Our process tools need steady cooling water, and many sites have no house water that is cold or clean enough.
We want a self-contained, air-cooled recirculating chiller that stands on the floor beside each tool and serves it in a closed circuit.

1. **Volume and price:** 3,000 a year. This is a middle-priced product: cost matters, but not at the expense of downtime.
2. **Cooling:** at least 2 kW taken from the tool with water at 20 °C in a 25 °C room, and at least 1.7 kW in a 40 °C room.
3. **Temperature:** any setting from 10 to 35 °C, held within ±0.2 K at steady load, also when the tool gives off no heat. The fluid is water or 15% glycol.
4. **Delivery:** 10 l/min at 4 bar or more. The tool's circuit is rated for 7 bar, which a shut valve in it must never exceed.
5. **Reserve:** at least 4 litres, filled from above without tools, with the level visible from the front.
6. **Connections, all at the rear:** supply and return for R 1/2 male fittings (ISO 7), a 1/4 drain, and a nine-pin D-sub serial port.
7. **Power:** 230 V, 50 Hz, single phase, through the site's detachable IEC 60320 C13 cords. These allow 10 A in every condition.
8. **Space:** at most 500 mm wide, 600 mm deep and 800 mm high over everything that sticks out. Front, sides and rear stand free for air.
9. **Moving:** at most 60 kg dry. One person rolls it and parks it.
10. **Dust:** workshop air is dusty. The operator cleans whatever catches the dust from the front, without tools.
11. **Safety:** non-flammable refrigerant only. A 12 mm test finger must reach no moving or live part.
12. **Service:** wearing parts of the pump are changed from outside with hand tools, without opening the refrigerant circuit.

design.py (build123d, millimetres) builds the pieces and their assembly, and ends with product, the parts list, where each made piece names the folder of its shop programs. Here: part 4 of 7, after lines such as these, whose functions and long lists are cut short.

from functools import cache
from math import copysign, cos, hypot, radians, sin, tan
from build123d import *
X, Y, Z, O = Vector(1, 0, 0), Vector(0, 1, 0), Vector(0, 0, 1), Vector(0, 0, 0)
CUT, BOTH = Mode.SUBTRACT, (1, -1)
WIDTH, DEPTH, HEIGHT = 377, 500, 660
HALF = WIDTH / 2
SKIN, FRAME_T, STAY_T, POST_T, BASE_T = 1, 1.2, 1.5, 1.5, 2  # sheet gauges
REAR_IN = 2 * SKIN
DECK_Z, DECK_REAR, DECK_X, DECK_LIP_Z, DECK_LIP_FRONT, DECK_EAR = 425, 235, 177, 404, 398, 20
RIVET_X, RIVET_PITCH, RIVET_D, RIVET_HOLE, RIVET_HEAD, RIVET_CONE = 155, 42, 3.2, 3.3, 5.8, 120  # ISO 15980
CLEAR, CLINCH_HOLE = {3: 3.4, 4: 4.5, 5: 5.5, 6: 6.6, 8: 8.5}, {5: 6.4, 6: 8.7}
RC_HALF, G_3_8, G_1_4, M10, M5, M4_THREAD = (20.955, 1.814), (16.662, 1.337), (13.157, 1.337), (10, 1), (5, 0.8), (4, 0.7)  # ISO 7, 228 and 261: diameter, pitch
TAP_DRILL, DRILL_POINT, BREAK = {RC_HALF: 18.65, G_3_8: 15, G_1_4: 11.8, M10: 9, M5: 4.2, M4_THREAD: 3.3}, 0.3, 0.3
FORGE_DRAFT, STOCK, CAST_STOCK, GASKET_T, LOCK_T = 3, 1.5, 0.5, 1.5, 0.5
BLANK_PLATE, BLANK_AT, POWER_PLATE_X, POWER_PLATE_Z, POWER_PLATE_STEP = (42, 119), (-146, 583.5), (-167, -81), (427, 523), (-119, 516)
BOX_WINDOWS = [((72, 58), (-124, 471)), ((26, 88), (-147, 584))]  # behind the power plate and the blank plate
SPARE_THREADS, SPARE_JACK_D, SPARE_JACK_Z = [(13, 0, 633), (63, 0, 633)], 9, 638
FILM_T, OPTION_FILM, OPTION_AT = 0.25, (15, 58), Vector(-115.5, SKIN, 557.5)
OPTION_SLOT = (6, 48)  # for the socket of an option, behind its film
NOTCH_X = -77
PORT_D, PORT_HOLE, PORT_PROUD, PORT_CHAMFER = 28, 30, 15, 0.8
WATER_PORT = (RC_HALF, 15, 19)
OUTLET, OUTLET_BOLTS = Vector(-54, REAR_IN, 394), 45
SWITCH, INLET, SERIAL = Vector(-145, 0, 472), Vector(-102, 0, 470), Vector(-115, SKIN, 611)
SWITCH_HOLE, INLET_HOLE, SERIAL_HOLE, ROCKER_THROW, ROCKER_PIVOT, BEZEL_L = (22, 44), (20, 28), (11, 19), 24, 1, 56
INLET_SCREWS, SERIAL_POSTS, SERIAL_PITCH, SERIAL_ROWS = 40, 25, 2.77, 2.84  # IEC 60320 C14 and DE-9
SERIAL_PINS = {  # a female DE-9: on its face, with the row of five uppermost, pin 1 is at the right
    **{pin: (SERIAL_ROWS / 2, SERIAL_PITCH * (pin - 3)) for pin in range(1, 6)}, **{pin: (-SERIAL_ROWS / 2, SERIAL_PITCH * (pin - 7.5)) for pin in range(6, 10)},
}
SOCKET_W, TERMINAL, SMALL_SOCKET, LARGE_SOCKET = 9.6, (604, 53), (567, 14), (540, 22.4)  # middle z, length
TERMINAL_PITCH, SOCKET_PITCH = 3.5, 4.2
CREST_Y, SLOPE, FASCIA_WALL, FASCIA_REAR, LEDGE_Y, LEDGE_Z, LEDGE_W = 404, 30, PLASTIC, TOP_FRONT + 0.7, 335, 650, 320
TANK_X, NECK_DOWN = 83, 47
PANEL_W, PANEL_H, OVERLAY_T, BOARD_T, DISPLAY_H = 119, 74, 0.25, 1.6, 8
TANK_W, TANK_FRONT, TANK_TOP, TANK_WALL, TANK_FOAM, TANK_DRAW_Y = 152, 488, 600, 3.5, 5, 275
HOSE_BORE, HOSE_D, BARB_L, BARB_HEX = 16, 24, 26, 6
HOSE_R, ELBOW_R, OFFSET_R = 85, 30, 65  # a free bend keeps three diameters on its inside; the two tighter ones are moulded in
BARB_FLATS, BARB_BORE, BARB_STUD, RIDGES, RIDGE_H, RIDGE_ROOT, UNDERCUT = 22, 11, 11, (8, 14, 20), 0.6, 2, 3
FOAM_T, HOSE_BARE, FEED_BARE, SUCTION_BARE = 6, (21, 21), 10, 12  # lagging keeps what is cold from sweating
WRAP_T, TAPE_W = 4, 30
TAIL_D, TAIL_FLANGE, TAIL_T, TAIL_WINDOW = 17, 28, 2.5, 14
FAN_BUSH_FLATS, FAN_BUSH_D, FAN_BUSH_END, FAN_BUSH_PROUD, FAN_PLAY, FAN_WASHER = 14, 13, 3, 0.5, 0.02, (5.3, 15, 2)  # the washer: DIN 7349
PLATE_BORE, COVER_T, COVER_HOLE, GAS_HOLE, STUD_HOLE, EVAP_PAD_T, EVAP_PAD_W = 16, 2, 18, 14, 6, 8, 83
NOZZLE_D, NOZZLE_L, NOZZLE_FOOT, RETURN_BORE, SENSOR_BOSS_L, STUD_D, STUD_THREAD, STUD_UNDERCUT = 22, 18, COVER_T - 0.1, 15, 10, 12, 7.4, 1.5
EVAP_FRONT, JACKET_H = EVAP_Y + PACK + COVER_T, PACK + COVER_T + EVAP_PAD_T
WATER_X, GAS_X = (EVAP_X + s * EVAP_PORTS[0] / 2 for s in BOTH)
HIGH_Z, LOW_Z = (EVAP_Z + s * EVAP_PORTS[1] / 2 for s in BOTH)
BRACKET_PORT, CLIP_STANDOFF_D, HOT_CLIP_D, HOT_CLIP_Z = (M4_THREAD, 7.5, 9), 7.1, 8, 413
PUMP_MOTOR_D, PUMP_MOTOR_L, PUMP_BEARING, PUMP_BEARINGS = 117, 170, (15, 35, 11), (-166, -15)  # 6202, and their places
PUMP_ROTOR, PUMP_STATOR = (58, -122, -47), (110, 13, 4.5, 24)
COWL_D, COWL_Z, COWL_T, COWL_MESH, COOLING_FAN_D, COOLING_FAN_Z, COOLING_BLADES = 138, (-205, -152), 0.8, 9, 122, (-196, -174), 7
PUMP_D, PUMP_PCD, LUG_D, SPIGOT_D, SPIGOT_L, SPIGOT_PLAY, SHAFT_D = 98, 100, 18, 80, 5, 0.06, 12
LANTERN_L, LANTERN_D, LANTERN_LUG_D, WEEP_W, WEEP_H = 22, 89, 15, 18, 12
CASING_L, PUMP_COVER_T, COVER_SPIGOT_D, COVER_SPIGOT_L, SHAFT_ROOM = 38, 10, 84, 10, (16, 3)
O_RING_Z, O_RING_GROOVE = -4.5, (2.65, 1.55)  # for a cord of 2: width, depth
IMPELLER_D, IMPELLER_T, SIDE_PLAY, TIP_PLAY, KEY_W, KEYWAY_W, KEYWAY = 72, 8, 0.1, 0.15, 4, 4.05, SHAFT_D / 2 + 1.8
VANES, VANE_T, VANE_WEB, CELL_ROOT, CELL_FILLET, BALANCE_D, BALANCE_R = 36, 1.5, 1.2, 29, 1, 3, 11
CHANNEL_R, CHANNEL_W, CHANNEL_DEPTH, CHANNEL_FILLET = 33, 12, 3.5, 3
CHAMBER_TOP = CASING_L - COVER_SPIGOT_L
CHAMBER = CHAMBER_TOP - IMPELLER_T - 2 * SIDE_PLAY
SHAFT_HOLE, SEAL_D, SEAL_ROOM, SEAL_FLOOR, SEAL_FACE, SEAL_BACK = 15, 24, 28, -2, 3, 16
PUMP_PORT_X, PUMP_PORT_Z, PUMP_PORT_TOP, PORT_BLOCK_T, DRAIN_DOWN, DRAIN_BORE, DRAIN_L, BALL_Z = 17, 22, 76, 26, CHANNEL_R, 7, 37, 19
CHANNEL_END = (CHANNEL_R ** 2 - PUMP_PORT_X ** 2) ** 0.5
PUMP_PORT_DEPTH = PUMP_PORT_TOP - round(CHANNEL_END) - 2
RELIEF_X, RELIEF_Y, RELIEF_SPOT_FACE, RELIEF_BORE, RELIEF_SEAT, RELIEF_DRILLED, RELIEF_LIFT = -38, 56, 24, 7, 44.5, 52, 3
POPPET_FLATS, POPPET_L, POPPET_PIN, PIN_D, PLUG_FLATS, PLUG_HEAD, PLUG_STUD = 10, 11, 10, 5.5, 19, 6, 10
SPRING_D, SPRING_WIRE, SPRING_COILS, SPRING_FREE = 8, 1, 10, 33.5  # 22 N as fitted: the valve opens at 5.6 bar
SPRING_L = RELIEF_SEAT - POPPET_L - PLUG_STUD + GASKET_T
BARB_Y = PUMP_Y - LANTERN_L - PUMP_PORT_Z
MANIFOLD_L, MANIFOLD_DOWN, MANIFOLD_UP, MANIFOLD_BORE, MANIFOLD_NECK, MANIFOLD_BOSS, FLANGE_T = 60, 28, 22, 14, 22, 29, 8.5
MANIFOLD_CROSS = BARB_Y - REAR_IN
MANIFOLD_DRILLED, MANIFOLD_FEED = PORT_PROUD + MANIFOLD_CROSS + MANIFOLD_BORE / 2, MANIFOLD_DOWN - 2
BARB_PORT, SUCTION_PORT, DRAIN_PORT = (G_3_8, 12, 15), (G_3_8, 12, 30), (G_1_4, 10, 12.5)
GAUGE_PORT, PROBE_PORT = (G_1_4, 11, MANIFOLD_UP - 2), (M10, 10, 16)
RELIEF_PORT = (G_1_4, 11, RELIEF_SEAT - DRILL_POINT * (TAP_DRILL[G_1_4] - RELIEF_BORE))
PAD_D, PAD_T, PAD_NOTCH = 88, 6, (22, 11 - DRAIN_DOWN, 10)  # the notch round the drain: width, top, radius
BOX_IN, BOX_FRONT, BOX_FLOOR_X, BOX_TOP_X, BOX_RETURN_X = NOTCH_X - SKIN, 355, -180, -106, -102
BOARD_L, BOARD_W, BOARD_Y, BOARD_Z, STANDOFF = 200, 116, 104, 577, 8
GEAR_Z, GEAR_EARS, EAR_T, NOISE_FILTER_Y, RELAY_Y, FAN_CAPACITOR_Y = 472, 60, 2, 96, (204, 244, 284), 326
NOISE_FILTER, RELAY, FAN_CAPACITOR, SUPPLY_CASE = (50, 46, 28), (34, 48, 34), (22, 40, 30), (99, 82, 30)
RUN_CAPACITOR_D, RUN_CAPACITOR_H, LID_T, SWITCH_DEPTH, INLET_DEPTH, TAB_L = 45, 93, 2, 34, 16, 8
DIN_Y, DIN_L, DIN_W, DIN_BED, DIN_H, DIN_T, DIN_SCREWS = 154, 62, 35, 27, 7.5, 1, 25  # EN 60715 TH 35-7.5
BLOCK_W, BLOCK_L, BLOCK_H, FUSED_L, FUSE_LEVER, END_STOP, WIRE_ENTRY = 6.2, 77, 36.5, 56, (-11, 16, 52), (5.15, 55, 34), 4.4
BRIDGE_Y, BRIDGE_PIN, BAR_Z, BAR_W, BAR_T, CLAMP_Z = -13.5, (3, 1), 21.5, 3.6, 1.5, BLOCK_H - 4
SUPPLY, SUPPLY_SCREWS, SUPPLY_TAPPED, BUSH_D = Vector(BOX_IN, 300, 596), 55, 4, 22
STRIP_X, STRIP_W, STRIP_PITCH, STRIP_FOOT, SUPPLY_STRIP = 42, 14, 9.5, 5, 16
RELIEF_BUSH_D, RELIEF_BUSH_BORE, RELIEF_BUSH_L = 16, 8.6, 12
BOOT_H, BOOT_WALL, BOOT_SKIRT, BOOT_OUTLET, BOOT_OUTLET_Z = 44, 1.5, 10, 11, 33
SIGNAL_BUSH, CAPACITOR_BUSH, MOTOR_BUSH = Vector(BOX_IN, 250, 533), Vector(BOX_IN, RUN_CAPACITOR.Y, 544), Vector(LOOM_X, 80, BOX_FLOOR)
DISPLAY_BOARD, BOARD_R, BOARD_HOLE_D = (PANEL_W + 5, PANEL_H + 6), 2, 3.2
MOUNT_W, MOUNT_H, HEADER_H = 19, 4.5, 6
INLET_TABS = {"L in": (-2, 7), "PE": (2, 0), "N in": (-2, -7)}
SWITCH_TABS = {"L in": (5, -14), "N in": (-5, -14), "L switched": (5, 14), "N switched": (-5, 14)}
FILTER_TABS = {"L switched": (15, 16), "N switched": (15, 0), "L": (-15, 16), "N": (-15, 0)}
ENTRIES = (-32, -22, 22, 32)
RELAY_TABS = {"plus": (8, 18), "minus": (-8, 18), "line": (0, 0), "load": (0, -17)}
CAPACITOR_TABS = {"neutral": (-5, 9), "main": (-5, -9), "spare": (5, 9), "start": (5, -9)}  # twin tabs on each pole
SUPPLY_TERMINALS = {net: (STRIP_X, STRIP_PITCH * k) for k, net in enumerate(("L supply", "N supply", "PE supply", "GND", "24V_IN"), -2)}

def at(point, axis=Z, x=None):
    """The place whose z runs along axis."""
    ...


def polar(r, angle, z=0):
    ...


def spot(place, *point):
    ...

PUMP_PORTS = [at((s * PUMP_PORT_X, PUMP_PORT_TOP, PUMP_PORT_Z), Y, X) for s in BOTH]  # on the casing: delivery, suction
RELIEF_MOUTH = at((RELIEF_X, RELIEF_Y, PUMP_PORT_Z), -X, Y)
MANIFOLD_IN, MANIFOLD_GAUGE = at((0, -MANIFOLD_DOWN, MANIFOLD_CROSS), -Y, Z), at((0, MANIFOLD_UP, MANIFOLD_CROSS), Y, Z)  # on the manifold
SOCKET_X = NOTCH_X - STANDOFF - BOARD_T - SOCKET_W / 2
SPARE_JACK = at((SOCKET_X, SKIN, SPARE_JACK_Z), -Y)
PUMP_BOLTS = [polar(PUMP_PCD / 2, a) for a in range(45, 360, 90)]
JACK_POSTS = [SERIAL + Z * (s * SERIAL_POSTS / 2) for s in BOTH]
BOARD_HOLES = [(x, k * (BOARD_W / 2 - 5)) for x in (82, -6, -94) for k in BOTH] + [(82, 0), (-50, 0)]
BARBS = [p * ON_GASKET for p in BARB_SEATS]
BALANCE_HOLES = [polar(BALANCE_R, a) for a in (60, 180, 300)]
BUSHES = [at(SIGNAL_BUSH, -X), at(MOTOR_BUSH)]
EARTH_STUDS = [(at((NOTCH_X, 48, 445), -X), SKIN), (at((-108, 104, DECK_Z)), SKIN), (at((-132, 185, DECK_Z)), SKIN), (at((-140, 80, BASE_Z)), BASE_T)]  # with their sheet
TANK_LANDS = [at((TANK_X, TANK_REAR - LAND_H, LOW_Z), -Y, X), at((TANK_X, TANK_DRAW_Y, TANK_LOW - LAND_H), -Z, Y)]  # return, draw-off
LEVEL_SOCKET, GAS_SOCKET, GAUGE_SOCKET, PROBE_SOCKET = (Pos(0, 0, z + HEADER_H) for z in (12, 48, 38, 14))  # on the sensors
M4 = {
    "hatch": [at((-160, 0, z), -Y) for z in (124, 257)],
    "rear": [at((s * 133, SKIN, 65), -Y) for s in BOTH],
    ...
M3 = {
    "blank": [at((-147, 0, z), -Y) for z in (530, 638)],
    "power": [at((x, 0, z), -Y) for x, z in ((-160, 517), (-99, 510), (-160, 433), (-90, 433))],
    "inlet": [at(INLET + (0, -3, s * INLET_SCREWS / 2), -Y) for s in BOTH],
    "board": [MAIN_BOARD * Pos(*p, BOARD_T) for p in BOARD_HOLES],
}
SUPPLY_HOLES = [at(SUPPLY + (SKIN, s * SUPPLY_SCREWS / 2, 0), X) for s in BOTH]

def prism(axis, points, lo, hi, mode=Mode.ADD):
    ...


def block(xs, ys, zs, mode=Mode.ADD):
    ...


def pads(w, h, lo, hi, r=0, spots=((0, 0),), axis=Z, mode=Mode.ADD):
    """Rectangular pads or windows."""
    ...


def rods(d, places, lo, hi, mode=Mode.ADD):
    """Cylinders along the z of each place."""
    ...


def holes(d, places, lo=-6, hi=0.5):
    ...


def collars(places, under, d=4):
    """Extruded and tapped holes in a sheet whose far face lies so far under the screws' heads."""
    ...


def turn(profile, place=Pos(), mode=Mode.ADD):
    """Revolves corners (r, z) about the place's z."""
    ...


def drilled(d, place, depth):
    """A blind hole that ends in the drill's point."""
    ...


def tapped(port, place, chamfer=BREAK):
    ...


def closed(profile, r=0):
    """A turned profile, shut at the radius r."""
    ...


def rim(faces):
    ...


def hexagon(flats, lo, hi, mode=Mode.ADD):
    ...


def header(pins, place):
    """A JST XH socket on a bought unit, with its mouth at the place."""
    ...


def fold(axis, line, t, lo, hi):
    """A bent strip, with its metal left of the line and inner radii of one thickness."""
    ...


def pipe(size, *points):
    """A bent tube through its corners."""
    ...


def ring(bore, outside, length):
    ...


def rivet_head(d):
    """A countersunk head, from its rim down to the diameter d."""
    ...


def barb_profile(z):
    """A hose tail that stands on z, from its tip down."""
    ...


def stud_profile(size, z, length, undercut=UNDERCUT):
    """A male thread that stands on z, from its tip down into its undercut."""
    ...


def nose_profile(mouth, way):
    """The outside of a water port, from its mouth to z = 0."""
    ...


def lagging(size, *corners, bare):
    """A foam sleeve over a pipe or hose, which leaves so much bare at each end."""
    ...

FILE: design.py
def make_motor_fan():
    (low, top), r, hub = COOLING_FAN_Z, COOLING_FAN_D / 2, PUMP_BEARING[0] / 2 + 4
    with BuildPart() as part:
        turn(closed([(hub, low), (hub, top - 2, 4), (r - 10, top - 2), (r - 10, top)], PUMP_BEARING[0] / 2))
        with Locations((0, 0, (low + top) / 2)), PolarLocations((r + hub - 1) / 2, COOLING_BLADES):
            Box(r - hub + 1, 1.6, top - low)
    return part.part


def make_motor_cowl():
    (end, mouth), r = COWL_Z, COWL_D / 2
    grid = [(i * COWL_MESH, k * COWL_MESH) for i in range(-5, 6) for k in range(-5, 6) if 1.5 < hypot(i, k) < 5]
    with BuildPart() as part:
        turn([(0, end), (r, end, 12), (r, mouth), (r - COWL_T, mouth), (r - COWL_T, end + COWL_T, 12 - COWL_T), (0, end + COWL_T)])
        pads(COWL_MESH - 2, COWL_MESH - 2, end, end + COWL_T, spots=grid, mode=CUT)
    return part.part


def make_pump_shaft():
    seat = LANTERN_L + CHAMBER + SIDE_PLAY
    with BuildPart() as part:
        rods(PUMP_ROTOR[0], [O], *PUMP_ROTOR[1:])
        rods(PUMP_BEARING[0], [O], COOLING_FAN_Z[0], 8)
        turn([(0, 8), (SHAFT_D / 2 - 0.02, 8), (SHAFT_D / 2 - 0.02, seat + IMPELLER_T + 1), (SHAFT_D / 2 - 1, seat + IMPELLER_T + 2), (0, seat + IMPELLER_T + 2)])
        block((SHAFT_D / 2 - 2.5, 8), (-KEY_W / 2, KEY_W / 2), (seat, seat + IMPELLER_T), CUT)
        turn(closed([(5.75, 0.9), (5.75, 2)], SHAFT_D), Pos(0, 0, LANTERN_L + SEAL_BACK), CUT)  # DIN 471
    return part.part


def make_pump_bearing():
    return ring(*PUMP_BEARING)


def make_pump_key():
    with BuildPart() as part:
        pads(KEY_W, KEY_W, 0, IMPELLER_T)  # DIN 6885
    return part.part


def lugged(z, d, lug, port_block=False):
    """The pump's outline: a round with four bolt lugs."""
    with BuildSketch(Plane.XY.offset(z)) as sketch:
        Circle(d / 2)
        with Locations(*PUMP_BOLTS):
            Circle(lug / 2)
        if port_block:
            left, far, top = RELIEF_X - STOCK - 0.5, PUMP_PORT_X + PORT_BLOCK_T / 2 + 1, PUMP_PORT_TOP + STOCK + 0.5
            Polygon((left, PUMP_BOLTS[0].Y), (far, PUMP_BOLTS[0].Y), (far, top), (left, top), align=None)
        corners = [v for v in sketch.vertices() if len({round(e.radius) if e.geom_type == GeomType.CIRCLE else e for e in sketch.edges() if v in e.vertices()}) > 1]
        fillet(corners, 5)
    return sketch.sketch


def lantern_cores(mode=CUT):
    """Bore, bolt holes, and two windows that let the seal's leakage out before it reaches the motor."""
    w, low, top = WEEP_W / 2, -CAST_STOCK, LANTERN_L + CAST_STOCK
    turn(closed([(SPIGOT_D / 2 - 0.3, low), (SPIGOT_D / 2 - 1.1, top)]), mode=mode)
    for p in PUMP_BOLTS:
        turn(closed([(CLEAR[6] / 2 + 0.8, low), (CLEAR[6] / 2, top)]), Pos(p), mode)
    prism(Y, [(-w - 1, low), (w + 1, low), (w, WEEP_H, 3), (-w, WEEP_H, 3)], -PUMP_PCD / 2, PUMP_PCD / 2, mode)


def lantern_casting():
    with BuildPart() as part:
        extrude(lugged(-CAST_STOCK, LANTERN_D, LANTERN_LUG_D), LANTERN_L + 2 * CAST_STOCK, taper=1.5)
        lantern_cores()
    return part.part


LANTERN_BORE = [(SPIGOT_D / 2 + 0.6, LANTERN_L), (SPIGOT_D / 2, LANTERN_L - 0.6), (SPIGOT_D / 2, 0.6), (SPIGOT_D / 2 + 0.6, 0)]


def make_lantern():
    casting = lantern_casting()
    with BuildPart() as part:
        add(casting)
        rods(2 * PUMP_D, [O], 0, LANTERN_L, Mode.INTERSECT)
        turn(closed(LANTERN_BORE), mode=CUT)  # one bore centres motor and casing
    return part.part


def side_channel(floor, mouth):
    """The ring channel from port to port; the stripper stays between them."""
    with BuildPart() as part:
        with BuildSketch(Plane.XY.offset(floor)):
            with BuildLine(mode=Mode.PRIVATE):
                arc = ThreePointArc((-PUMP_PORT_X, CHANNEL_END), (0, -CHANNEL_R), (PUMP_PORT_X, CHANNEL_END))
            SlotArc(arc, CHANNEL_W)
        extrude(amount=mouth - floor, dir=Z)
        fillet(part.edges().filter_by_position(Axis.Z, floor - 0.01, floor + 0.01), CHANNEL_FILLET)
    return part.part


def spigot_profile(d, length):
    r = (d - SPIGOT_PLAY) / 2
    return [(r - 0.6, -length), (r, 0.6 - length), (r, 0)]


def casing_forging():
    """It parts at the ports' axes."""
    plan, top, low = lugged(PUMP_PORT_Z, PUMP_D, LUG_D, port_block=True), CASING_L + STOCK, -SPIGOT_L - STOCK
    step, spigot, seat, chamber = PUMP_D / 2 + 2, SPIGOT_D / 2 + STOCK, COVER_SPIGOT_D / 2 - STOCK, IMPELLER_D / 2 - STOCK
    with BuildPart() as part:
        for face, s in ((top, 1), (-STOCK, -1)):
            extrude(plan, abs(face - PUMP_PORT_Z), dir=Z * s, taper=FORGE_DRAFT)
            side = PUMP_PORT_Z + s * PORT_BLOCK_T / 2
            prism(X, [(step - 5, face + s), (step - 5, face), (step, face, 2), (step + 4, side, 4), (100, side), (100, face + s)], -60, 60, CUT)
        fillet(rim(part.faces().filter_by(lambda f: abs(f.normal_at().Z) > 0.2)), 2)
        turn([(0, low), (spigot, low, 2), (spigot + 0.3, -STOCK, 3), (spigot + 3.5, -STOCK), (spigot + 3.5, 0), (0, 0)])
        turn([(15, low - 1), (15, low), (19, low, 2), (20.5, 8, 4), (32.5, 8, 4), (34, low, 2), (37, low), (37, low - 1)], mode=CUT)
        turn(closed([(seat + 3, top + 1), (seat + 3, top), (seat, top, 2), (seat - 1, CHAMBER_TOP + STOCK, 3), (chamber, CHAMBER_TOP + STOCK, 2), (chamber - 0.8, CHAMBER + STOCK, 3)]), mode=CUT)
    return part.part


CASING_BORE = [(COVER_SPIGOT_D / 2 + 0.6, CASING_L), (COVER_SPIGOT_D / 2, CASING_L - 1.6), (COVER_SPIGOT_D / 2, CHAMBER_TOP),
               (IMPELLER_D / 2 + TIP_PLAY, CHAMBER_TOP), (IMPELLER_D / 2 + TIP_PLAY, CHAMBER)]
SEAL_BORE = [(SEAL_ROOM / 2, CHAMBER), (SEAL_ROOM / 2, SEAL_FACE + 0.5), (SEAL_D / 2 + 0.5, SEAL_FACE + 0.5), (SEAL_D / 2, SEAL_FACE - 0.5), (SEAL_D / 2, SEAL_FLOOR), (SHAFT_HOLE / 2, SEAL_FLOOR)]


def make_pump_casing():
    forging, channel = casing_forging(), side_channel(CHAMBER - CHANNEL_DEPTH, CHAMBER_TOP)
    with BuildPart() as part:
        add(forging)
        turn(closed([*spigot_profile(SPIGOT_D, SPIGOT_L), (PUMP_D, 0), (PUMP_D, CASING_L)]), mode=Mode.INTERSECT)
        turn(closed([*CASING_BORE, *SEAL_BORE, (SHAFT_HOLE / 2, -SPIGOT_L)]), mode=CUT)
        add(channel, mode=CUT)
        holes(CLEAR[6], PUMP_BOLTS, 0, CASING_L)
        block((-60, 60), (PUMP_PORT_TOP, 100), (0, CASING_L), CUT)
        for port, place in zip((BARB_PORT, SUCTION_PORT), PUMP_PORTS):
            tapped(port, place)  # ISO 228 G3/8
            drilled(BARB_BORE, place, PUMP_PORT_DEPTH)
        holes(RELIEF_SPOT_FACE, [RELIEF_MOUTH], 0, 10)
        tapped(RELIEF_PORT, RELIEF_MOUTH)
        drilled(RELIEF_BORE, RELIEF_MOUTH, RELIEF_DRILLED)  # from delivery back to suction
    return part.part


def cover_forging():
    """It parts in the middle of the flange."""
    plan, top, low, spigot = lugged(PUMP_COVER_T / 2, PUMP_D - 1, LUG_D - 1), PUMP_COVER_T + STOCK, -COVER_SPIGOT_L - STOCK, COVER_SPIGOT_D / 2 + 1
    with BuildPart() as part:
        for s in BOTH:
            extrude(plan, PUMP_COVER_T / 2 + STOCK, dir=Z * s, taper=FORGE_DRAFT)
        fillet([e for f in part.faces().filter_by(Axis.Z) for e in f.edges()], 1.5)
        turn([(0, low), (spigot, low, 2), (spigot + 0.55, -STOCK, 3), (spigot + 3.5, -STOCK), (spigot + 3.5, 0), (0, 0)])
        turn(closed([(23, top + 1), (23, top), (20, top, 2), (19, 1, 4)]), mode=CUT)
    return part.part


def make_pump_cover():
    forging, channel = cover_forging(), side_channel(CHANNEL_DEPTH - COVER_SPIGOT_L, -COVER_SPIGOT_L)
    spigot, (width, depth), drain = spigot_profile(COVER_SPIGOT_D, COVER_SPIGOT_L), O_RING_GROOVE, Pos(0, -DRAIN_DOWN, PUMP_COVER_T)
    with BuildPart() as part:
        add(forging)
        turn(closed([*spigot, (PUMP_D, 0), (PUMP_D, PUMP_COVER_T)]), mode=Mode.INTERSECT)
        turn(closed([(COVER_SPIGOT_D / 2 - depth, O_RING_Z + s * width / 2) for s in BOTH], PUMP_D), mode=CUT)
        holes(SHAFT_ROOM[0], [Z * -COVER_SPIGOT_L], 0, SHAFT_ROOM[1])
        add(channel, mode=CUT)
        tapped(DRAIN_PORT, drain)  # ISO 228 G1/4
        holes(DRAIN_BORE, [drain], -PUMP_COVER_T - COVER_SPIGOT_L)
        holes(CLEAR[6], PUMP_BOLTS, 0, PUMP_COVER_T)
    return part.part


CELL_DEPTH, CELL_R = (IMPELLER_T - VANE_WEB) / 2, CELL_ROOT * sin(radians(180 / VANES)) - VANE_T / 2


def impeller_cell():
    """The room between two vanes, under a face at z = 0."""
    half = 180 / VANES
    apex = X * (VANE_T / 2 / sin(radians(half)))
    with BuildPart() as part:
        prism(Z, [(apex.X, 0, CELL_R), *[tuple(apex + polar(IMPELLER_D / 2, s * half))[:2] for s in BOTH]], -CELL_DEPTH, 0)
        fillet(part.edges().group_by(Axis.Z)[0], CELL_FILLET)
    return part.part


IMPELLER_FACES = [at(Z * IMPELLER_T, Z, X), at(O, -Z, polar(1, 180 / VANES))]  # the cells are staggered


def make_impeller():
    cell = impeller_cell()
    with BuildPart() as part:
        rods(IMPELLER_D, [O], 0, IMPELLER_T)
        with Locations(*IMPELLER_FACES), PolarLocations(0, VANES):
            add(cell, mode=CUT)
        holes(SHAFT_D, [O], 0, IMPELLER_T)
        chamfer([e for e in part.edges().filter_by(GeomType.CIRCLE) if abs(e.radius - SHAFT_D / 2) < 0.01], BREAK)
        block((0, KEYWAY), (-KEYWAY_W / 2, KEYWAY_W / 2), (0, IMPELLER_T), CUT)  # it floats on the key, and centres itself between the walls
        holes(BALANCE_D, BALANCE_HOLES, 0, IMPELLER_T)
    return part.part


def hexagon_profile(flats, top, low):
    """The chamfers of a hexagon."""
    r, lean = flats / 2 - 0.1, tan(radians(30)) * 0.1 * flats
    return [(r, top), (r + 0.1 * flats, top - lean), (r + 0.1 * flats, low + lean), (r, low)]


def pin_profile(z, length):
    """It guides the relief spring's end."""
    return [(PIN_D / 2 - 0.5, z + length), (PIN_D / 2, z + length - 0.5), (PIN_D / 2, z)]


def from_hexagon(flats, profile):
    turn(closed(profile))
    hexagon(flats, profile[-1][1], profile[0][1], Mode.INTERSECT)


POPPET_CONE = [(RELIEF_BORE / 2 - 1, -1), (RELIEF_BORE / 2 + 3, 3)]  # on its seat at z = 0
POPPET_BACK = pin_profile(POPPET_L, POPPET_PIN) + hexagon_profile(POPPET_FLATS, POPPET_L, 0)[:2]
RELIEF_PLUG = pin_profile(PLUG_STUD, SPRING_L - POPPET_PIN - RELIEF_LIFT) + stud_profile(G_1_4, 0, PLUG_STUD) + hexagon_profile(PLUG_FLATS, 0, -PLUG_HEAD)


def make_relief_poppet():
    """Its corners guide it in the bore, and the water passes its flats."""
    with BuildPart() as part:
        from_hexagon(POPPET_FLATS, POPPET_BACK + POPPET_CONE[::-1])
    return part.part


def make_relief_spring():
    return ring(SPRING_D - 2 * SPRING_WIRE, SPRING_D, SPRING_L)


def make_relief_plug():
    with BuildPart() as part:
        from_hexagon(PLUG_FLATS, RELIEF_PLUG)
    return part.part


def make_barb_gasket():
    return ring(17, 21, GASKET_T)


def make_plug_gasket():
    return ring(13.5, 18, GASKET_T)


def make_probe_gasket():
    return ring(10.2, 14, GASKET_T)


def make_seal_seat():
    return ring(SHAFT_D + 1.5, 20.5, SEAL_FACE - SEAL_FLOOR)


def make_seal_boot():
    return ring(20.5, SEAL_D + 0.5, SEAL_FACE - SEAL_FLOOR - 0.5)  # squeezed into the casing's bore


def make_seal_head():
    top = SEAL_BACK - SEAL_FACE
    with BuildPart() as part:
        turn([(7, 0), (9.5, 0), (9.5, 2), (11.5, 2), (11.5, 5), (10, 5), (10, top - 2), (11.5, top - 2), (11.5, top - 1), (9, top), (SHAFT_D / 2 - 0.2, top), (SHAFT_D / 2 - 0.2, 4), (7, 4)])
    return part.part


def make_seal_washer():
    return ring(SHAFT_D, 18, 1)


def make_seal_circlip():
    """It takes the seal's spring, so that the impeller floats."""
    with BuildPart() as part:
        rods(15, [(0.3, 0)], 0, 1)
        rods(3.6, [(-7.2, s * 2.3) for s in BOTH], 0, 1)
        holes(11.5, [O], 0, 1)
        holes(1.7, [(-7.2, s * 2.3) for s in BOTH], 0, 1)
        block((-10, 0), (-0.6, 0.6), (0, 1), CUT)
    return part.part


def make_slinger():
    return ring(SHAFT_D - 0.4, 28, 2)


def make_cover_o_ring():
    with BuildPart() as part:
        Torus(41, 1)
    return part.part


def make_pump_pad():
    width, top, radius = PAD_NOTCH
    with BuildPart() as part:
        rods(PAD_D, [O], 0, PAD_T)
        pads(width, PAD_D, 0, PAD_T, radius, [(0, top - PAD_D / 2)], mode=CUT)
    return part.part


def make_pump_wrap():
    plan = lugged(0, PUMP_D, LUG_D, port_block=True)
    with BuildPart() as part:
        with BuildSketch():
            offset(plan, WRAP_T)
            add(plan, mode=CUT)
        extrude(amount=CASING_L + PUMP_COVER_T)
        holes(BARB_FLATS + 5, [*PUMP_PORTS, RELIEF_MOUTH], 0, 3 * WRAP_T)
    return part.part


BARB_TAIL = barb_profile(BARB_HEX) + hexagon_profile(BARB_FLATS, BARB_HEX, 0)[:2]
BARB_THREAD = [(r, -z) for r, z in stud_profile(G_3_8, 0, BARB_STUD) + hexagon_profile(BARB_FLATS, 0, -BARB_HEX)[:2]]  # ISO 228 G3/8


def make_hose_barb():
    with BuildPart() as part:
        from_hexagon(BARB_FLATS, BARB_TAIL + BARB_THREAD[::-1])
        holes(BARB_BORE, [O], -BARB_STUD, BARB_HEX + BARB_L)
    return part.part


def make_drain_valve():
    with BuildPart() as part:
        turn([(0, -8), (G_1_4[0] / 2, -8), (G_1_4[0] / 2, 0), (8, 0), (8, BALL_Z - 9), (9.5, BALL_Z - 8), (9.5, BALL_Z + 8), (8, BALL_Z + 9), (0, BALL_Z + 9)])
        hexagon(17, BALL_Z + 9, DRAIN_L)
        rods(10, [at(Z * BALL_Z, Y)], 0, 16)
        rods(17, [at(Z * BALL_Z, Y)], 13.5, 16)  # the collar under the handle
        holes(DRAIN_BORE, [O], -8, DRAIN_L)
        holes(G_1_4[0], [O], DRAIN_L - 10, DRAIN_L)  # ISO 7 Rc 1/4
        with Locations(at(Z * BALL_Z, Y)):
            Sphere(7.05, mode=CUT)
        holes(5.1, [at(Z * BALL_Z, Y)], 0, 16)
    return part.part


def make_drain_ball():
    with BuildPart() as part:
        Sphere(7, rotation=(0, 0, 90))
        rods(5, [O], 0, 24)
        hexagon(7, 20, 23)
        holes(DRAIN_BORE, [at(O, X)], -8, 8)
    return part.part


def make_drain_handle():
    with BuildPart() as part:
        rods(13, [O], 16.2, 20)
        prism(Y, [(-14, 17, 1), (14, 17, 1), (14, 27, 3), (7, 27, 2), (5, 20), (-5, 20), (-7, 27, 2), (-14, 27, 3)], -2.5, 2.5)
        holes(5, [O], 16, 20)
    return part.part


def manifold_flange(grow):
    return [p for s in BOTH for p in ((-s * (38 + 2 * grow), 0, 7 + grow), (0, -s * (22.5 + 1.2 * grow), 19 + grow))]


def manifold_forging():
    """It parts at y = 0."""
    lean, nose, end, back = tan(radians(FORGE_DRAFT)), -PORT_PROUD - STOCK - 0.5, MANIFOLD_L + STOCK + 0.5, -STOCK - 0.5
    drafted_ends = lambda a, b: [p for z, s in ((a, 1), (b, -1)) for p in ((-40 * s, z + 40 * s * lean), (0, z, 10), (40 * s, z + 40 * s * lean))]
    boss = [(MANIFOLD_BOSS / 2 - abs(y) * lean, y, r) for y, r in ((-MANIFOLD_DOWN - STOCK, 2), (0, 10), (MANIFOLD_UP + STOCK, 2))]
    with BuildPart() as part:
        prism(Z, manifold_flange(0), back - 2, FLANGE_T + 2)
        prism(X, drafted_ends(back, FLANGE_T), -40, 40, Mode.INTERSECT)
        fillet(rim(part.faces().filter_by(lambda f: abs(f.normal_at().Z) > 0.9)), 1.5)
        turn(closed([(PORT_D / 2 + 1, nose - 2), (PORT_D / 2 + 1, 2), (MANIFOLD_NECK / 2, 2), (MANIFOLD_NECK / 2, end + 2)]), Rot(0, 0, 90))
        fillet(part.edges(Select.NEW).filter_by_position(Axis.Z, back - 1, FLANGE_T + 1), 2.5)
        turn(closed(boss), at(Z * MANIFOLD_CROSS, Y, X))
        fillet(part.edges(Select.NEW).filter_by_position(Axis.Z, 15, MANIFOLD_L), 3)
        prism(X, drafted_ends(nose, end), -40, 40, Mode.INTERSECT)
        fillet(rim(part.faces().filter_by(lambda f: not -PORT_PROUD < f.center().Z < MANIFOLD_L)), 1.5)
    return part.part

def make_manifold():
    """Stands on the inside of the rear panel, z into the cabinet, y up."""
    forging, mouth = manifold_forging(), at(Z * -PORT_PROUD, -Z, X)
    with BuildPart() as part:
        add(forging)
        turn(closed([*nose_profile(-PORT_PROUD, -1), (40, 0), (40, MANIFOLD_L)]), mode=Mode.INTERSECT)
        holes(MANIFOLD_BOSS, [MANIFOLD_IN, MANIFOLD_GAUGE], 0, 2 * STOCK)
        tapped(WATER_PORT, mouth, PORT_CHAMFER)  # ISO 7, 1/2
        drilled(MANIFOLD_BORE, mouth, MANIFOLD_DRILLED)
        tapped(PROBE_PORT, Pos(0, 0, MANIFOLD_L))
        tapped(BARB_PORT, MANIFOLD_IN)  # ISO 228 G3/8
        drilled(BARB_BORE, MANIFOLD_IN, MANIFOLD_FEED)
        tapped(GAUGE_PORT, MANIFOLD_GAUGE)  # ISO 228 G1/4
        holes(M5[0], [(s * OUTLET_BOLTS / 2, 0) for s in BOTH], 0, FLANGE_T + 1)
    return part.part


def make_manifold_wrap():
    with BuildPart() as part:
        for grow, mode in ((WRAP_T, Mode.ADD), (0, CUT)):
            prism(Z, manifold_flange(grow), 0, FLANGE_T + grow, mode)
            rods(MANIFOLD_NECK + 2 * grow, [O], 0, MANIFOLD_L, mode)
            rods(MANIFOLD_BOSS + 2 * grow, [MANIFOLD_IN], -MANIFOLD_DOWN - MANIFOLD_UP, GASKET_T + BARB_HEX + WRAP_T, mode)
    return part.part


def make_nozzle_wrap():
    return ring(HOSE_D + 2 * FOAM_T, HOSE_D + 4 * FOAM_T, TAPE_W)


def make_boss_wrap():
    """It covers what stands out of the evaporator's pad: the end of the sensor's boss, and the probe's hexagon."""
    r, low, top = NOZZLE_D / 2, EVAP_PAD_T - SENSOR_BOSS_L, GASKET_T + 6
    with BuildPart() as part:
        turn([(r, low), (r + WRAP_T, low), (r + WRAP_T, WRAP_T, 3), (r, top + WRAP_T, 2), (6.2, top + WRAP_T), (6.2, top), (8.1, top), (8.1, 0), (r, 0)])
    return part.part


def make_port_plug():
    r = RC_HALF[0] / 2
    with BuildPart() as part:
        turn([(0, -10), (r - 1, -10), (r, -3), (r, 0), (r + 1.5, 0), (r + 1.5, 0.8), (r - 0.9, 0.8), (r - 1.7, -9.2), (0, -9.2)])
    return part.part


def make_water_pressure_sensor():
    with BuildPart() as part:
        rods(G_1_4[0], [O], -10, 0)
        hexagon(19, 0, 7)
        turn([(0, 7), (9, 7), (9, 32), (7.5, 34), (7.5, 38), (0, 38)])
        header(3, GAUGE_SOCKET)
    return part.part


def make_water_thermistor():
    with BuildPart() as part:
        turn([(0, -28), (2, -28, 1.5), (2, -8), (M10[0] / 2, -8), (M10[0] / 2, 0), (6.2, 0), (6.2, 14), (0, 14)])
        hexagon(14, 0, 6)
        header(2, PROBE_SOCKET)
    return part.part


HOSE, ELBOW_HOSE, OFFSET_HOSE = ((HOSE_D, (HOSE_D - HOSE_BORE) / 2, radii) for radii in (HOSE_R, (ELBOW_R, HOSE_R, HOSE_R), OFFSET_R))
SEATED = [spot(p, 0, 0, BARB_HEX + 1) for p in BARBS]
HOSES = {
    "Return hose": [Vector(WATER_X, EVAP_FRONT + BARB_HEX + 1, LOW_Z), Vector(WATER_X, 118, LOW_Z), Vector(TANK_X, 180, LOW_Z), spot(TANK_LANDS[0], 0, 0, TAIL_T + 1)],
    "Suction hose": [spot(TANK_LANDS[1], 0, 0, TAIL_T + 1), Vector(TANK_X, TANK_DRAW_Y, 365), Vector(SEATED[1].X, TANK_DRAW_Y, 360), Vector(SEATED[1].X, BARB_Y, 325), SEATED[1]],
    "Delivery hose": [SEATED[0], SEATED[0] + Z * 45, SEATED[2] - Z * 45, SEATED[2]],
}


def make_return_hose():
    return pipe(HOSE, *HOSES["Return hose"])


def make_suction_hose():
    return pipe(ELBOW_HOSE, *HOSES["Suction hose"])


def make_delivery_hose():
    return pipe(OFFSET_HOSE, *HOSES["Delivery hose"])


def make_return_sleeve():
    return lagging(HOSE, *HOSES["Return hose"], bare=HOSE_BARE)


def make_suction_sleeve():
    return lagging(ELBOW_HOSE, *HOSES["Suction hose"], bare=HOSE_BARE)


def make_delivery_sleeve():
    return lagging(OFFSET_HOSE, *HOSES["Delivery hose"], bare=HOSE_BARE)


def make_hose_clamp():
    with BuildPart() as part:
        rods(HOSE_D + 2, [O], -6, 6)
        for s in BOTH:
            block((s * 3, s * 4), (HOSE_D / 2 - 1, HOSE_D / 2 + 7), (-3, 3))
        holes(HOSE_D - 0.2, [O], -6, 6)
    return part.part


def make_worm_clamp():
    """Its screw's head looks along x."""
    worm = at(Y * (HOSE_D / 2 + 4.5), X)
    with BuildPart() as part:
        rods(HOSE_D + 1, [O], -4.5, 4.5)
        rods(10, [worm], -8, 8)
        with BuildSketch(Plane(worm).offset(8)):
            RegularPolygon(3.5, 6, major_radius=False)
        extrude(amount=6)
        holes(HOSE_D - 1, [O], -6, 6)
    return part.part


# ---------------------------------------------------------------- electrics

def make_electrical_box():
    with BuildPart() as part:
        fold(Y, [(BOX_FLOOR_X, DECK_Z), (NOTCH_X, DECK_Z), (NOTCH_X, LEDGE_Z), (BOX_TOP_X, LEDGE_Z)], SKIN, 3.5, BOX_FRONT - 2.5)
        fold(Z, [(2.5 - HALF, SKIN), (NOTCH_X, SKIN), (NOTCH_X, BOX_FRONT), (BOX_RETURN_X, BOX_FRONT)], SKIN, DECK_Z + 2.5, LEDGE_Z - 2.5)
        block((2.5 - HALF, NOTCH_X - 2.5), (SKIN, REAR_IN), (DECK_Z + 0.3, HEIGHT - 3))
        for size, where in BOX_WINDOWS:
            pads(*size, 0, 3, 2, [where], Y, CUT)
        pads(*SERIAL_HOLE, 0, 3, 1, [(SERIAL.X, SERIAL.Z)], Y, CUT)
        for z, length in (TERMINAL, SMALL_SOCKET, LARGE_SOCKET):
            pads(SOCKET_W + 1, length + 1, 0, 3, 0, [(SOCKET_X, z)], Y, CUT)
        pads(*OPTION_SLOT, 0, 3, 1, [(OPTION_AT.X, OPTION_AT.Z)], Y, CUT)
        holes(SPARE_JACK_D, [SPARE_JACK])
        collars(M4["side rear"][5:] + M4["top"][1:] + M4["box side"], 2 * SKIN)
        collars(M3["blank"] + M3["power"], REAR_IN, 3)
        holes(CLEAR[3], [at(p, -Y) for p in JACK_POSTS])
        collars(M4["gear"], EAR_T + SKIN)
        collars(M4["terminal rail"], DIN_T + SKIN)
        collars(M4["fascia"][1:], FASCIA_WALL + SKIN)
        holes(CLEAR[4], M4["box floor"] + M4["bracket ear"])
        holes(CLEAR[3], SUPPLY_HOLES)
        holes(4.2, M3["board"], -12)
        holes(4, [place for place, _ in EARTH_STUDS[:3]], 0, SKIN)
        holes(BUSH_D, BUSHES)
        holes(RELIEF_BUSH_D, [at(CAPACITOR_BUSH, -X)])
    return part.part


def make_blank_plate():
    with BuildPart() as part:
        pads(*BLANK_PLATE, 0, SKIN, 3, [BLANK_AT], Y)
        holes(CLEAR[3], M3["blank"])
    return part.part


def make_power_plate():
    (x0, x1), (z0, z1), (x, z) = POWER_PLATE_X, POWER_PLATE_Z, POWER_PLATE_STEP
    with BuildPart() as part:
        prism(Y, [(x0, z0, 2), (x1, z0, 2), (x1, z, 3), (x, z, 2), (x, z1, 2), (x0, z1, 2)], 0, SKIN)
        pads(*SWITCH_HOLE, 0, SKIN, 0, [(SWITCH.X, SWITCH.Z)], Y, CUT)
        pads(*INLET_HOLE, 0, SKIN, 2, [(INLET.X, INLET.Z)], Y, CUT)
        holes(CLEAR[3], M3["power"])
        collars(M3["inlet"], 3 + SKIN, 3)
    return part.part


def tabs(places, z):
    """6.3 quick-connect tabs on the face at z."""
    pads(6.3, 0.8, z, z + copysign(TAB_L, z), spots=places.values())


def make_mains_switch():
    w, h = SWITCH_HOLE
    with BuildPart() as part:
        with BuildSketch() as bezel:  # its ends are bowed
            Rectangle(w + 5, BEZEL_L)
            Circle(BEZEL_L / 2, mode=Mode.INTERSECT)
            fillet(bezel.vertices().filter_by(lambda v: abs(v.X) > 1), 1.5)
        extrude(amount=2.5, taper=20)
        pads(w - 0.2, h - 0.2, -SWITCH_DEPTH, 0)
        pads(19.4, 37, -8, 3, mode=CUT)
        tabs(SWITCH_TABS, -SWITCH_DEPTH)
        for s in BOTH:  # snap wings
            prism(X, [(s * (h / 2 - 1), -SKIN - 0.1), (s * (h / 2 + 0.5), -SKIN - 0.1), (s * (h / 2 - 1), -9)], -5, 5)
    return part.part


def make_rocker():
    with BuildPart() as part:
        prism(X, [(-17, -3), (17, -3), (17, 6.5, 1), (0, 4, 30), (-17, 6.5, 1)], -9.6, 9.6)
    return part.part


def make_mains_inlet():
    w, h = INLET_HOLE
    with BuildPart() as part:  # IEC 60320 C14
        prism(Z, [(0, -28, 5), (11.5, -15, 3), (11.5, 15, 3), (0, 28, 5), (-11.5, 15, 3), (-11.5, -15, 3)], 0, 3)
        pads(w + 2, h + 3, 3, 5, 3)
        pads(w - 0.3, h - 0.3, -INLET_DEPTH, 0, 2)
        prism(Z, [(-8.2, -12.2, 1.5), (3.5, -12.2), (8.2, -7.5), (8.2, 7.5), (3.5, 12.2), (-8.2, 12.2, 1.5)], -12, 5, CUT)
        pads(4, 2, -12, 1, spots=INLET_TABS.values())
        tabs(INLET_TABS, -INLET_DEPTH)
        holes(CLEAR[3], [(0, s * INLET_SCREWS / 2) for s in BOTH], 0, 3)
    return part.part


def make_serial_socket():
    with BuildPart() as part:  # DE-9
        pads(12.5, 31, 0, 1, 1.5)
        pads(SERIAL_HOLE[0] - 0.4, SERIAL_HOLE[1] - 0.4, -8, 0, 1)
        prism(Z, [(-4, -7.4, 2), (4, -8.6, 2), (4, 8.6, 2), (-4, 7.4, 2)], 1, 7)
        holes(1.1, SERIAL_PINS.values(), 2, 7)
        holes(3.1, [(0, s * SERIAL_POSTS / 2) for s in BOTH], 0, 1)
    return part.part


def make_jack_post():
    with BuildPart() as part:
        hexagon(5, 0, 5.5)
        rods(3, [O], -5, 0)
        holes(2.6, [O], 1, 5.5)
    return part.part


def make_signal_terminal():
    with BuildPart() as part:
        pads(SOCKET_W, TERMINAL[1], -14, 2)
        pads(6, 2.7, -5, 2, spots=[(0, TERMINAL_PITCH * (k - 5.5)) for k in range(12)], mode=CUT)
        holes(2.5, [(0, s * 24) for s in BOTH], -3, 2)
    return part.part


def option_socket(length, rows):
    with BuildPart() as part:
        pads(SOCKET_W, length, -14, 7, 0.5)
        pads(3.4, 3.4, -2, 7, spots=[(s * SOCKET_PITCH / 2, SOCKET_PITCH * (k - (rows - 1) / 2)) for s in BOTH for k in range(rows)], mode=CUT)
    return part.part


def make_small_socket():
    return option_socket(SMALL_SOCKET[1], 3)


def make_large_socket():
    return option_socket(LARGE_SOCKET[1], 5)


def make_main_board():
    with BuildPart() as part:
        pads(BOARD_L, BOARD_W, 0, BOARD_T, BOARD_R)
        holes(BOARD_HOLE_D, BOARD_HOLES, 0, BOARD_T)
    return part.part


def flanged_unit(w, length, height, places=None):
    """Switchgear with two mounting ears and tabs on top"""
    with BuildPart() as part:
        pads(w, length, 0, height, 2)
        pads(14, GEAR_EARS + 10, 0, EAR_T, 3)
        if places:
            tabs(places, height)
        holes(CLEAR[4], [(0, s * GEAR_EARS / 2) for s in BOTH], 0, EAR_T)
    return part.part


def make_relay():
    return flanged_unit(*RELAY, RELAY_TABS)


def make_noise_filter():
    return flanged_unit(*NOISE_FILTER)


def make_filter_terminals():
    w, length, height = NOISE_FILTER
    with BuildPart() as part:
        pads(w - 3, length - 3, height, height + LID_T, 1)
        tabs(FILTER_TABS, height + LID_T)
    return part.part


def make_terminal_rail():
    lip, bed, top = DIN_W / 2, DIN_BED / 2, DIN_H - DIN_T
    with BuildPart() as part:
        fold(X, [(-lip, top), (-bed, top), (-bed, 0), (bed, 0), (bed, top), (lip, top)], DIN_T, -DIN_L / 2, DIN_L / 2)
        pads(15, 5.2, 0, DIN_T, 2.5, [(s * DIN_SCREWS / 2, 0) for s in BOTH], mode=CUT)
    return part.part


def rail_foot(w, length, height):
    """A housing whose claws snap under the rail's lips."""
    half, lip, low = length / 2, DIN_W / 2, DIN_H - 4
    side = [(lip, DIN_H), (lip, DIN_H - DIN_T), (lip - 0.6, DIN_H - DIN_T), (lip + 1, low), (half, low, 1), (half, height, 2)]
    prism(X, side + [(-y, *rest) for y, *rest in side[::-1]], -w / 2, w / 2)


def terminal_block(length=BLOCK_L, entries=ENTRIES, lever=None, bar=None):
    """Push-in entries, each with its release button, and a shaft for a bridge."""
    with BuildPart() as part:
        rail_foot(BLOCK_W, length, BLOCK_H)
        holes(WIRE_ENTRY, [(0, y) for y in entries], BAR_Z, BLOCK_H)
        pads(*BRIDGE_PIN, BAR_Z, BLOCK_H, spots=[(0, BRIDGE_Y)], mode=CUT)
        pads(3, 1.6, BLOCK_H - 1, BLOCK_H, spots=[(0, y - copysign(4, y)) for y in entries], mode=CUT)
        if bar:
            add(bar, mode=CUT)
        if lever:  # it holds the cartridge, and swings up
            heel, toe, top = lever
            prism(X, [(heel, BLOCK_H), (toe, BLOCK_H), (toe, top - 3), (toe + 2, top - 3), (toe + 2, top, 1), (heel, top, 4)], 0.2 - BLOCK_W / 2, BLOCK_W / 2 - 0.2)
    return part.part


def make_current_bar():
    with BuildPart() as part:
        pads(BAR_W, 2 * ENTRIES[-1] + BLOCK_W, BAR_Z - BAR_T, BAR_Z)
        pads(BAR_W, BAR_W, BAR_Z, CLAMP_Z, spots=[(0, y) for y in ENTRIES])  # spring clamps
        holes(BAR_W - 1.2, [(0, y) for y in ENTRIES], BAR_Z, CLAMP_Z)
    return part.part


def make_earth_bar():
    """Its foot stands on both lips of the rail."""
    bar, lip, half = make_current_bar(), DIN_W / 2, BAR_T / 2
    with BuildPart() as part:
        add(bar)
        prism(X, [(-lip, DIN_H), (lip, DIN_H), (lip, DIN_H + 5), (5, BAR_Z - BAR_T), (-5, BAR_Z - BAR_T), (-lip, DIN_H + 5)], -half, half)
    return part.part


def make_earth_terminal():
    return terminal_block(bar=make_earth_bar())


def make_neutral_terminal():
    return terminal_block(bar=make_current_bar())


def make_line_terminal():
    return terminal_block(bar=make_current_bar())


def make_pump_fuse_terminal():
    return terminal_block(FUSED_L, ENTRIES[1:3], FUSE_LEVER)


def make_fuse_terminal():
    return terminal_block(FUSED_L, ENTRIES[1:3], FUSE_LEVER)


def make_end_stop():
    with BuildPart() as part:
        rail_foot(*END_STOP)
        pads(20, 14, -BLOCK_W, BLOCK_W, 2, [(s * 13, 21) for s in BOTH], X, CUT)
    return part.part


def bridge(ways):
    with BuildPart() as part:
        pads(ways * BLOCK_W - 1.5, 3, BLOCK_H, BLOCK_H + 4, 0.5, [((1 - ways) * BLOCK_W / 2, BRIDGE_Y)])
        pads(*BRIDGE_PIN, BAR_Z, BLOCK_H, spots=[(-k * BLOCK_W, BRIDGE_Y) for k in range(ways)])
    return part.part


def make_neutral_bridge():
    return bridge(2)


def make_line_bridge():
    return bridge(4)


def make_fan_capacitor():
    return flanged_unit(*FAN_CAPACITOR, CAPACITOR_TABS)


def make_run_capacitor():
    r = RUN_CAPACITOR_D / 2
    with BuildPart() as part:
        turn(closed([(4, -11), (4, 0), (r, 0, 2), (r, RUN_CAPACITOR_H - 3), (r + 1, RUN_CAPACITOR_H - 3), (r + 1, RUN_CAPACITOR_H, 1)]))
    return part.part


def make_capacitor_terminals():
    with BuildPart() as part:
        rods(RUN_CAPACITOR_D - 3, [Z * RUN_CAPACITOR_H], 0, LID_T)
        tabs(CAPACITOR_TABS, RUN_CAPACITOR_H + LID_T)
    return part.part


def make_capacitor_boot():
    """It snaps over the can's rolled rim and covers all four tabs; the wires leave by a spout toward the electrical box."""
    r, spout = RUN_CAPACITOR_D / 2, at(Z * BOOT_OUTLET_Z, -X)
    outside = r + 1 + BOOT_WALL
    with BuildPart() as part:
        turn(closed([(outside, -BOOT_SKIRT), (outside, BOOT_H + BOOT_WALL, 3 + BOOT_WALL)]))
        rods(BOOT_OUTLET + 2 * BOOT_WALL, [spout], 0, outside + 3)
        turn(closed([(r, -BOOT_SKIRT), (r, -3), (r + 1, -3), (r + 1, 0), (r, 0), (r + 1, 3), (r + 1, BOOT_H, 3)]), mode=CUT)
        holes(BOOT_OUTLET, [spout], 0, outside + 3)
    return part.part


def make_power_supply():
    length, w, h = SUPPLY_CASE
    with BuildPart() as part:
        pads(length, w, 0, h, 1)
        block((STRIP_X - STRIP_W / 2, length), (-w, w), (STRIP_FOOT, h), CUT)
        pads(3, 20, h - 3, h, 1.4, [(x, y) for x in range(-42, 30, 6) for y in (-24, 0, 24)], mode=CUT)  # vents
        holes(3, [(s * SUPPLY_SCREWS / 2, 0) for s in BOTH], 0, SUPPLY_TAPPED)
    return part.part


def make_supply_terminals():
    ways = len(SUPPLY_TERMINALS)
    with BuildPart() as part:
        pads(STRIP_W, ways * STRIP_PITCH + 1, STRIP_FOOT, SUPPLY_STRIP, spots=[(STRIP_X, 0)])
        pads(STRIP_W, 1, SUPPLY_STRIP, SUPPLY_STRIP + 6, spots=[(STRIP_X, (k - ways / 2) * STRIP_PITCH) for k in range(ways + 1)])
        rods(6, SUPPLY_TERMINALS.values(), SUPPLY_STRIP, SUPPLY_STRIP + 2.5)
    return part.part


def make_tie_mount():
    with BuildPart() as part:
        pads(MOUNT_W, MOUNT_W, 0, 1.5, 1.5)
        pads(9, 6, 0, MOUNT_H, 1)
        pads(4.2, 6, 1.5, MOUNT_H - 1.3, mode=CUT)
    return part.part


def make_cable_bush():
    r = BUSH_D / 2
    with BuildPart() as part:
        turn([(r - 2.5, -SKIN - 2), (r + 0.3, -SKIN - 2), (r + 1.2, -SKIN), (r, -SKIN), (r, 0), (r + 2.5, 0), (r + 2.5, 2, 1), (r - 2.5, 2, 1)])
    return part.part


def make_strain_relief():
    r, half = RELIEF_BUSH_D / 2, RELIEF_BUSH_L / 2
    with BuildPart() as part:
        turn(closed([(r - 1, -half), (r + 0.5, -SKIN), (r, -SKIN), (r, 0), (r + 2, 0), (r + 2, 2), (r - 1, half, 1)], RELIEF_BUSH_BORE / 2))
    return part.part


# ---------------------------------------------------------------- standard fasteners

def cross_recess(head, high):
    for w, h in ((0.55 * head, 0.12 * head), (0.12 * head, 0.55 * head)):
        pads(w, h, 0.4 * high, high, mode=CUT)


def pan_screw(d, length, head, high, point=0.5):
    with BuildPart() as part:
        turn([(0, -length), (d / 2 - min(point, d / 2 - 0.4), -length), (d / 2, point - length), (d / 2, 0), (head / 2, 0), (head / 2, high, 0.55 * high), (0, high)])
        cross_recess(head, high)
    return part.part


def hex_bolt(d, length, flats, high):
    with BuildPart() as part:
        hexagon(flats, 0, high)
        turn([(0, 0), (flats, 0), (flats, high - 0.3 * flats), (flats / 2 - 0.2, high), (0, high)], mode=Mode.INTERSECT)
        rods(d, [O], -length, 0)
    return part.part


def nut(d, flats, high, crown=0):
    with BuildPart() as part:
        hexagon(flats, 0, high)
        if crown:
            rods(flats - 0.8, [O], high, crown)
        holes(d, [O], 0, high + crown)
    return part.part


def make_screw_m4():
    return pan_screw(4, 8, 8, 3.1)


def make_screw_m3():
    return pan_screw(3, 8, 5.6, 2.4)


def make_panel_screw():
    return pan_screw(3.5, 13, 6.6, 2.9, 2.8)


def make_supply_screw():
    return pan_screw(3, 4, 5.6, 2.4)


def make_board_screw():
    return pan_screw(2.9, 8, 5.5, 2.4, 2.3)


def make_bolt_m5():
    bolt = hex_bolt(5, 10, 8, 3.5)
    with BuildPart() as part:
        add(bolt)
        cross_recess(8, 3.5)
    return part.part


def make_motor_bolt():
    return hex_bolt(6, 16, 10, 4)


def make_washer_m6():
    return ring(6.4, 14, 1.5)  # pressed flat


def clinch_nut(d, outside, high):
    with BuildPart() as part:
        turn(closed([(CLINCH_HOLE[d] / 2, -0.9), (CLINCH_HOLE[d] / 2, 0), (outside / 2, 0), (outside / 2, high)], d / 2))
    return part.part


def make_clinch_nut_m5():
    return clinch_nut(5, 8.7, 2)


def make_clinch_nut_m6():
    return clinch_nut(6, 11, 4)


def make_mount_stud():
    return ring(0, 6, 45)


def make_mount_nut():
    return nut(6, 10, 5.2, 7)


def make_pump_bolt():
    with BuildPart() as part:
        rods(10, [O], 0, 6)
        rods(6, [O], -80, 0)
        hexagon(5, 2.7, 6, CUT)
    return part.part


def make_dome_nut():
    with BuildPart() as part:
        hexagon(8, 0, 4)
        turn([(0, 4), (3.8, 4), (3.8, 10, 3.6), (0, 10)])
        holes(5, [O], 0, 6)
    return part.part


def make_nut_m8():
    return nut(8, 13, 6.8)


def make_castor_nut():
    return nut(8, 13, 6.8, 9.2)


def make_lock_nut_m5():
    return nut(5, 8, 4.7, 6.3)


def make_nut_m4():
    return nut(4, 7, 3.2)


def make_nut_m3():
    return nut(3, 5.5, 2.4)


def make_washer_m5():
    return ring(5.3, 10, 1)


def make_fan_washer():
    return ring(*FAN_WASHER)


def make_lock_washer():
    return ring(4.3, 8, LOCK_T)


def make_bed_stud():
    return ring(0, 5, 12)


def make_post_stud():
    return ring(0, 4, 10)


def make_earth_stud():
    return ring(0, 4, 12)


def make_standoff():
    return ring(3, 4.2, STANDOFF)


def make_clip_standoff():
    return ring(4, CLIP_STANDOFF_D, STANDOFF)


def make_rivet():
    r, grip = RIVET_D / 2, SKIN + FRAME_T
    with BuildPart() as part:
        turn([(1, 0), *rivet_head(RIVET_D), (r, -grip), (2.2, -grip), (2.2, -grip - 1.5), (1, -grip - 2.5)])
    return part.part


# ---------------------------------------------------------------- assembly

def each(piece, places):
    return [(p if isinstance(p, Location) else Pos(p)) * piece for p in places]
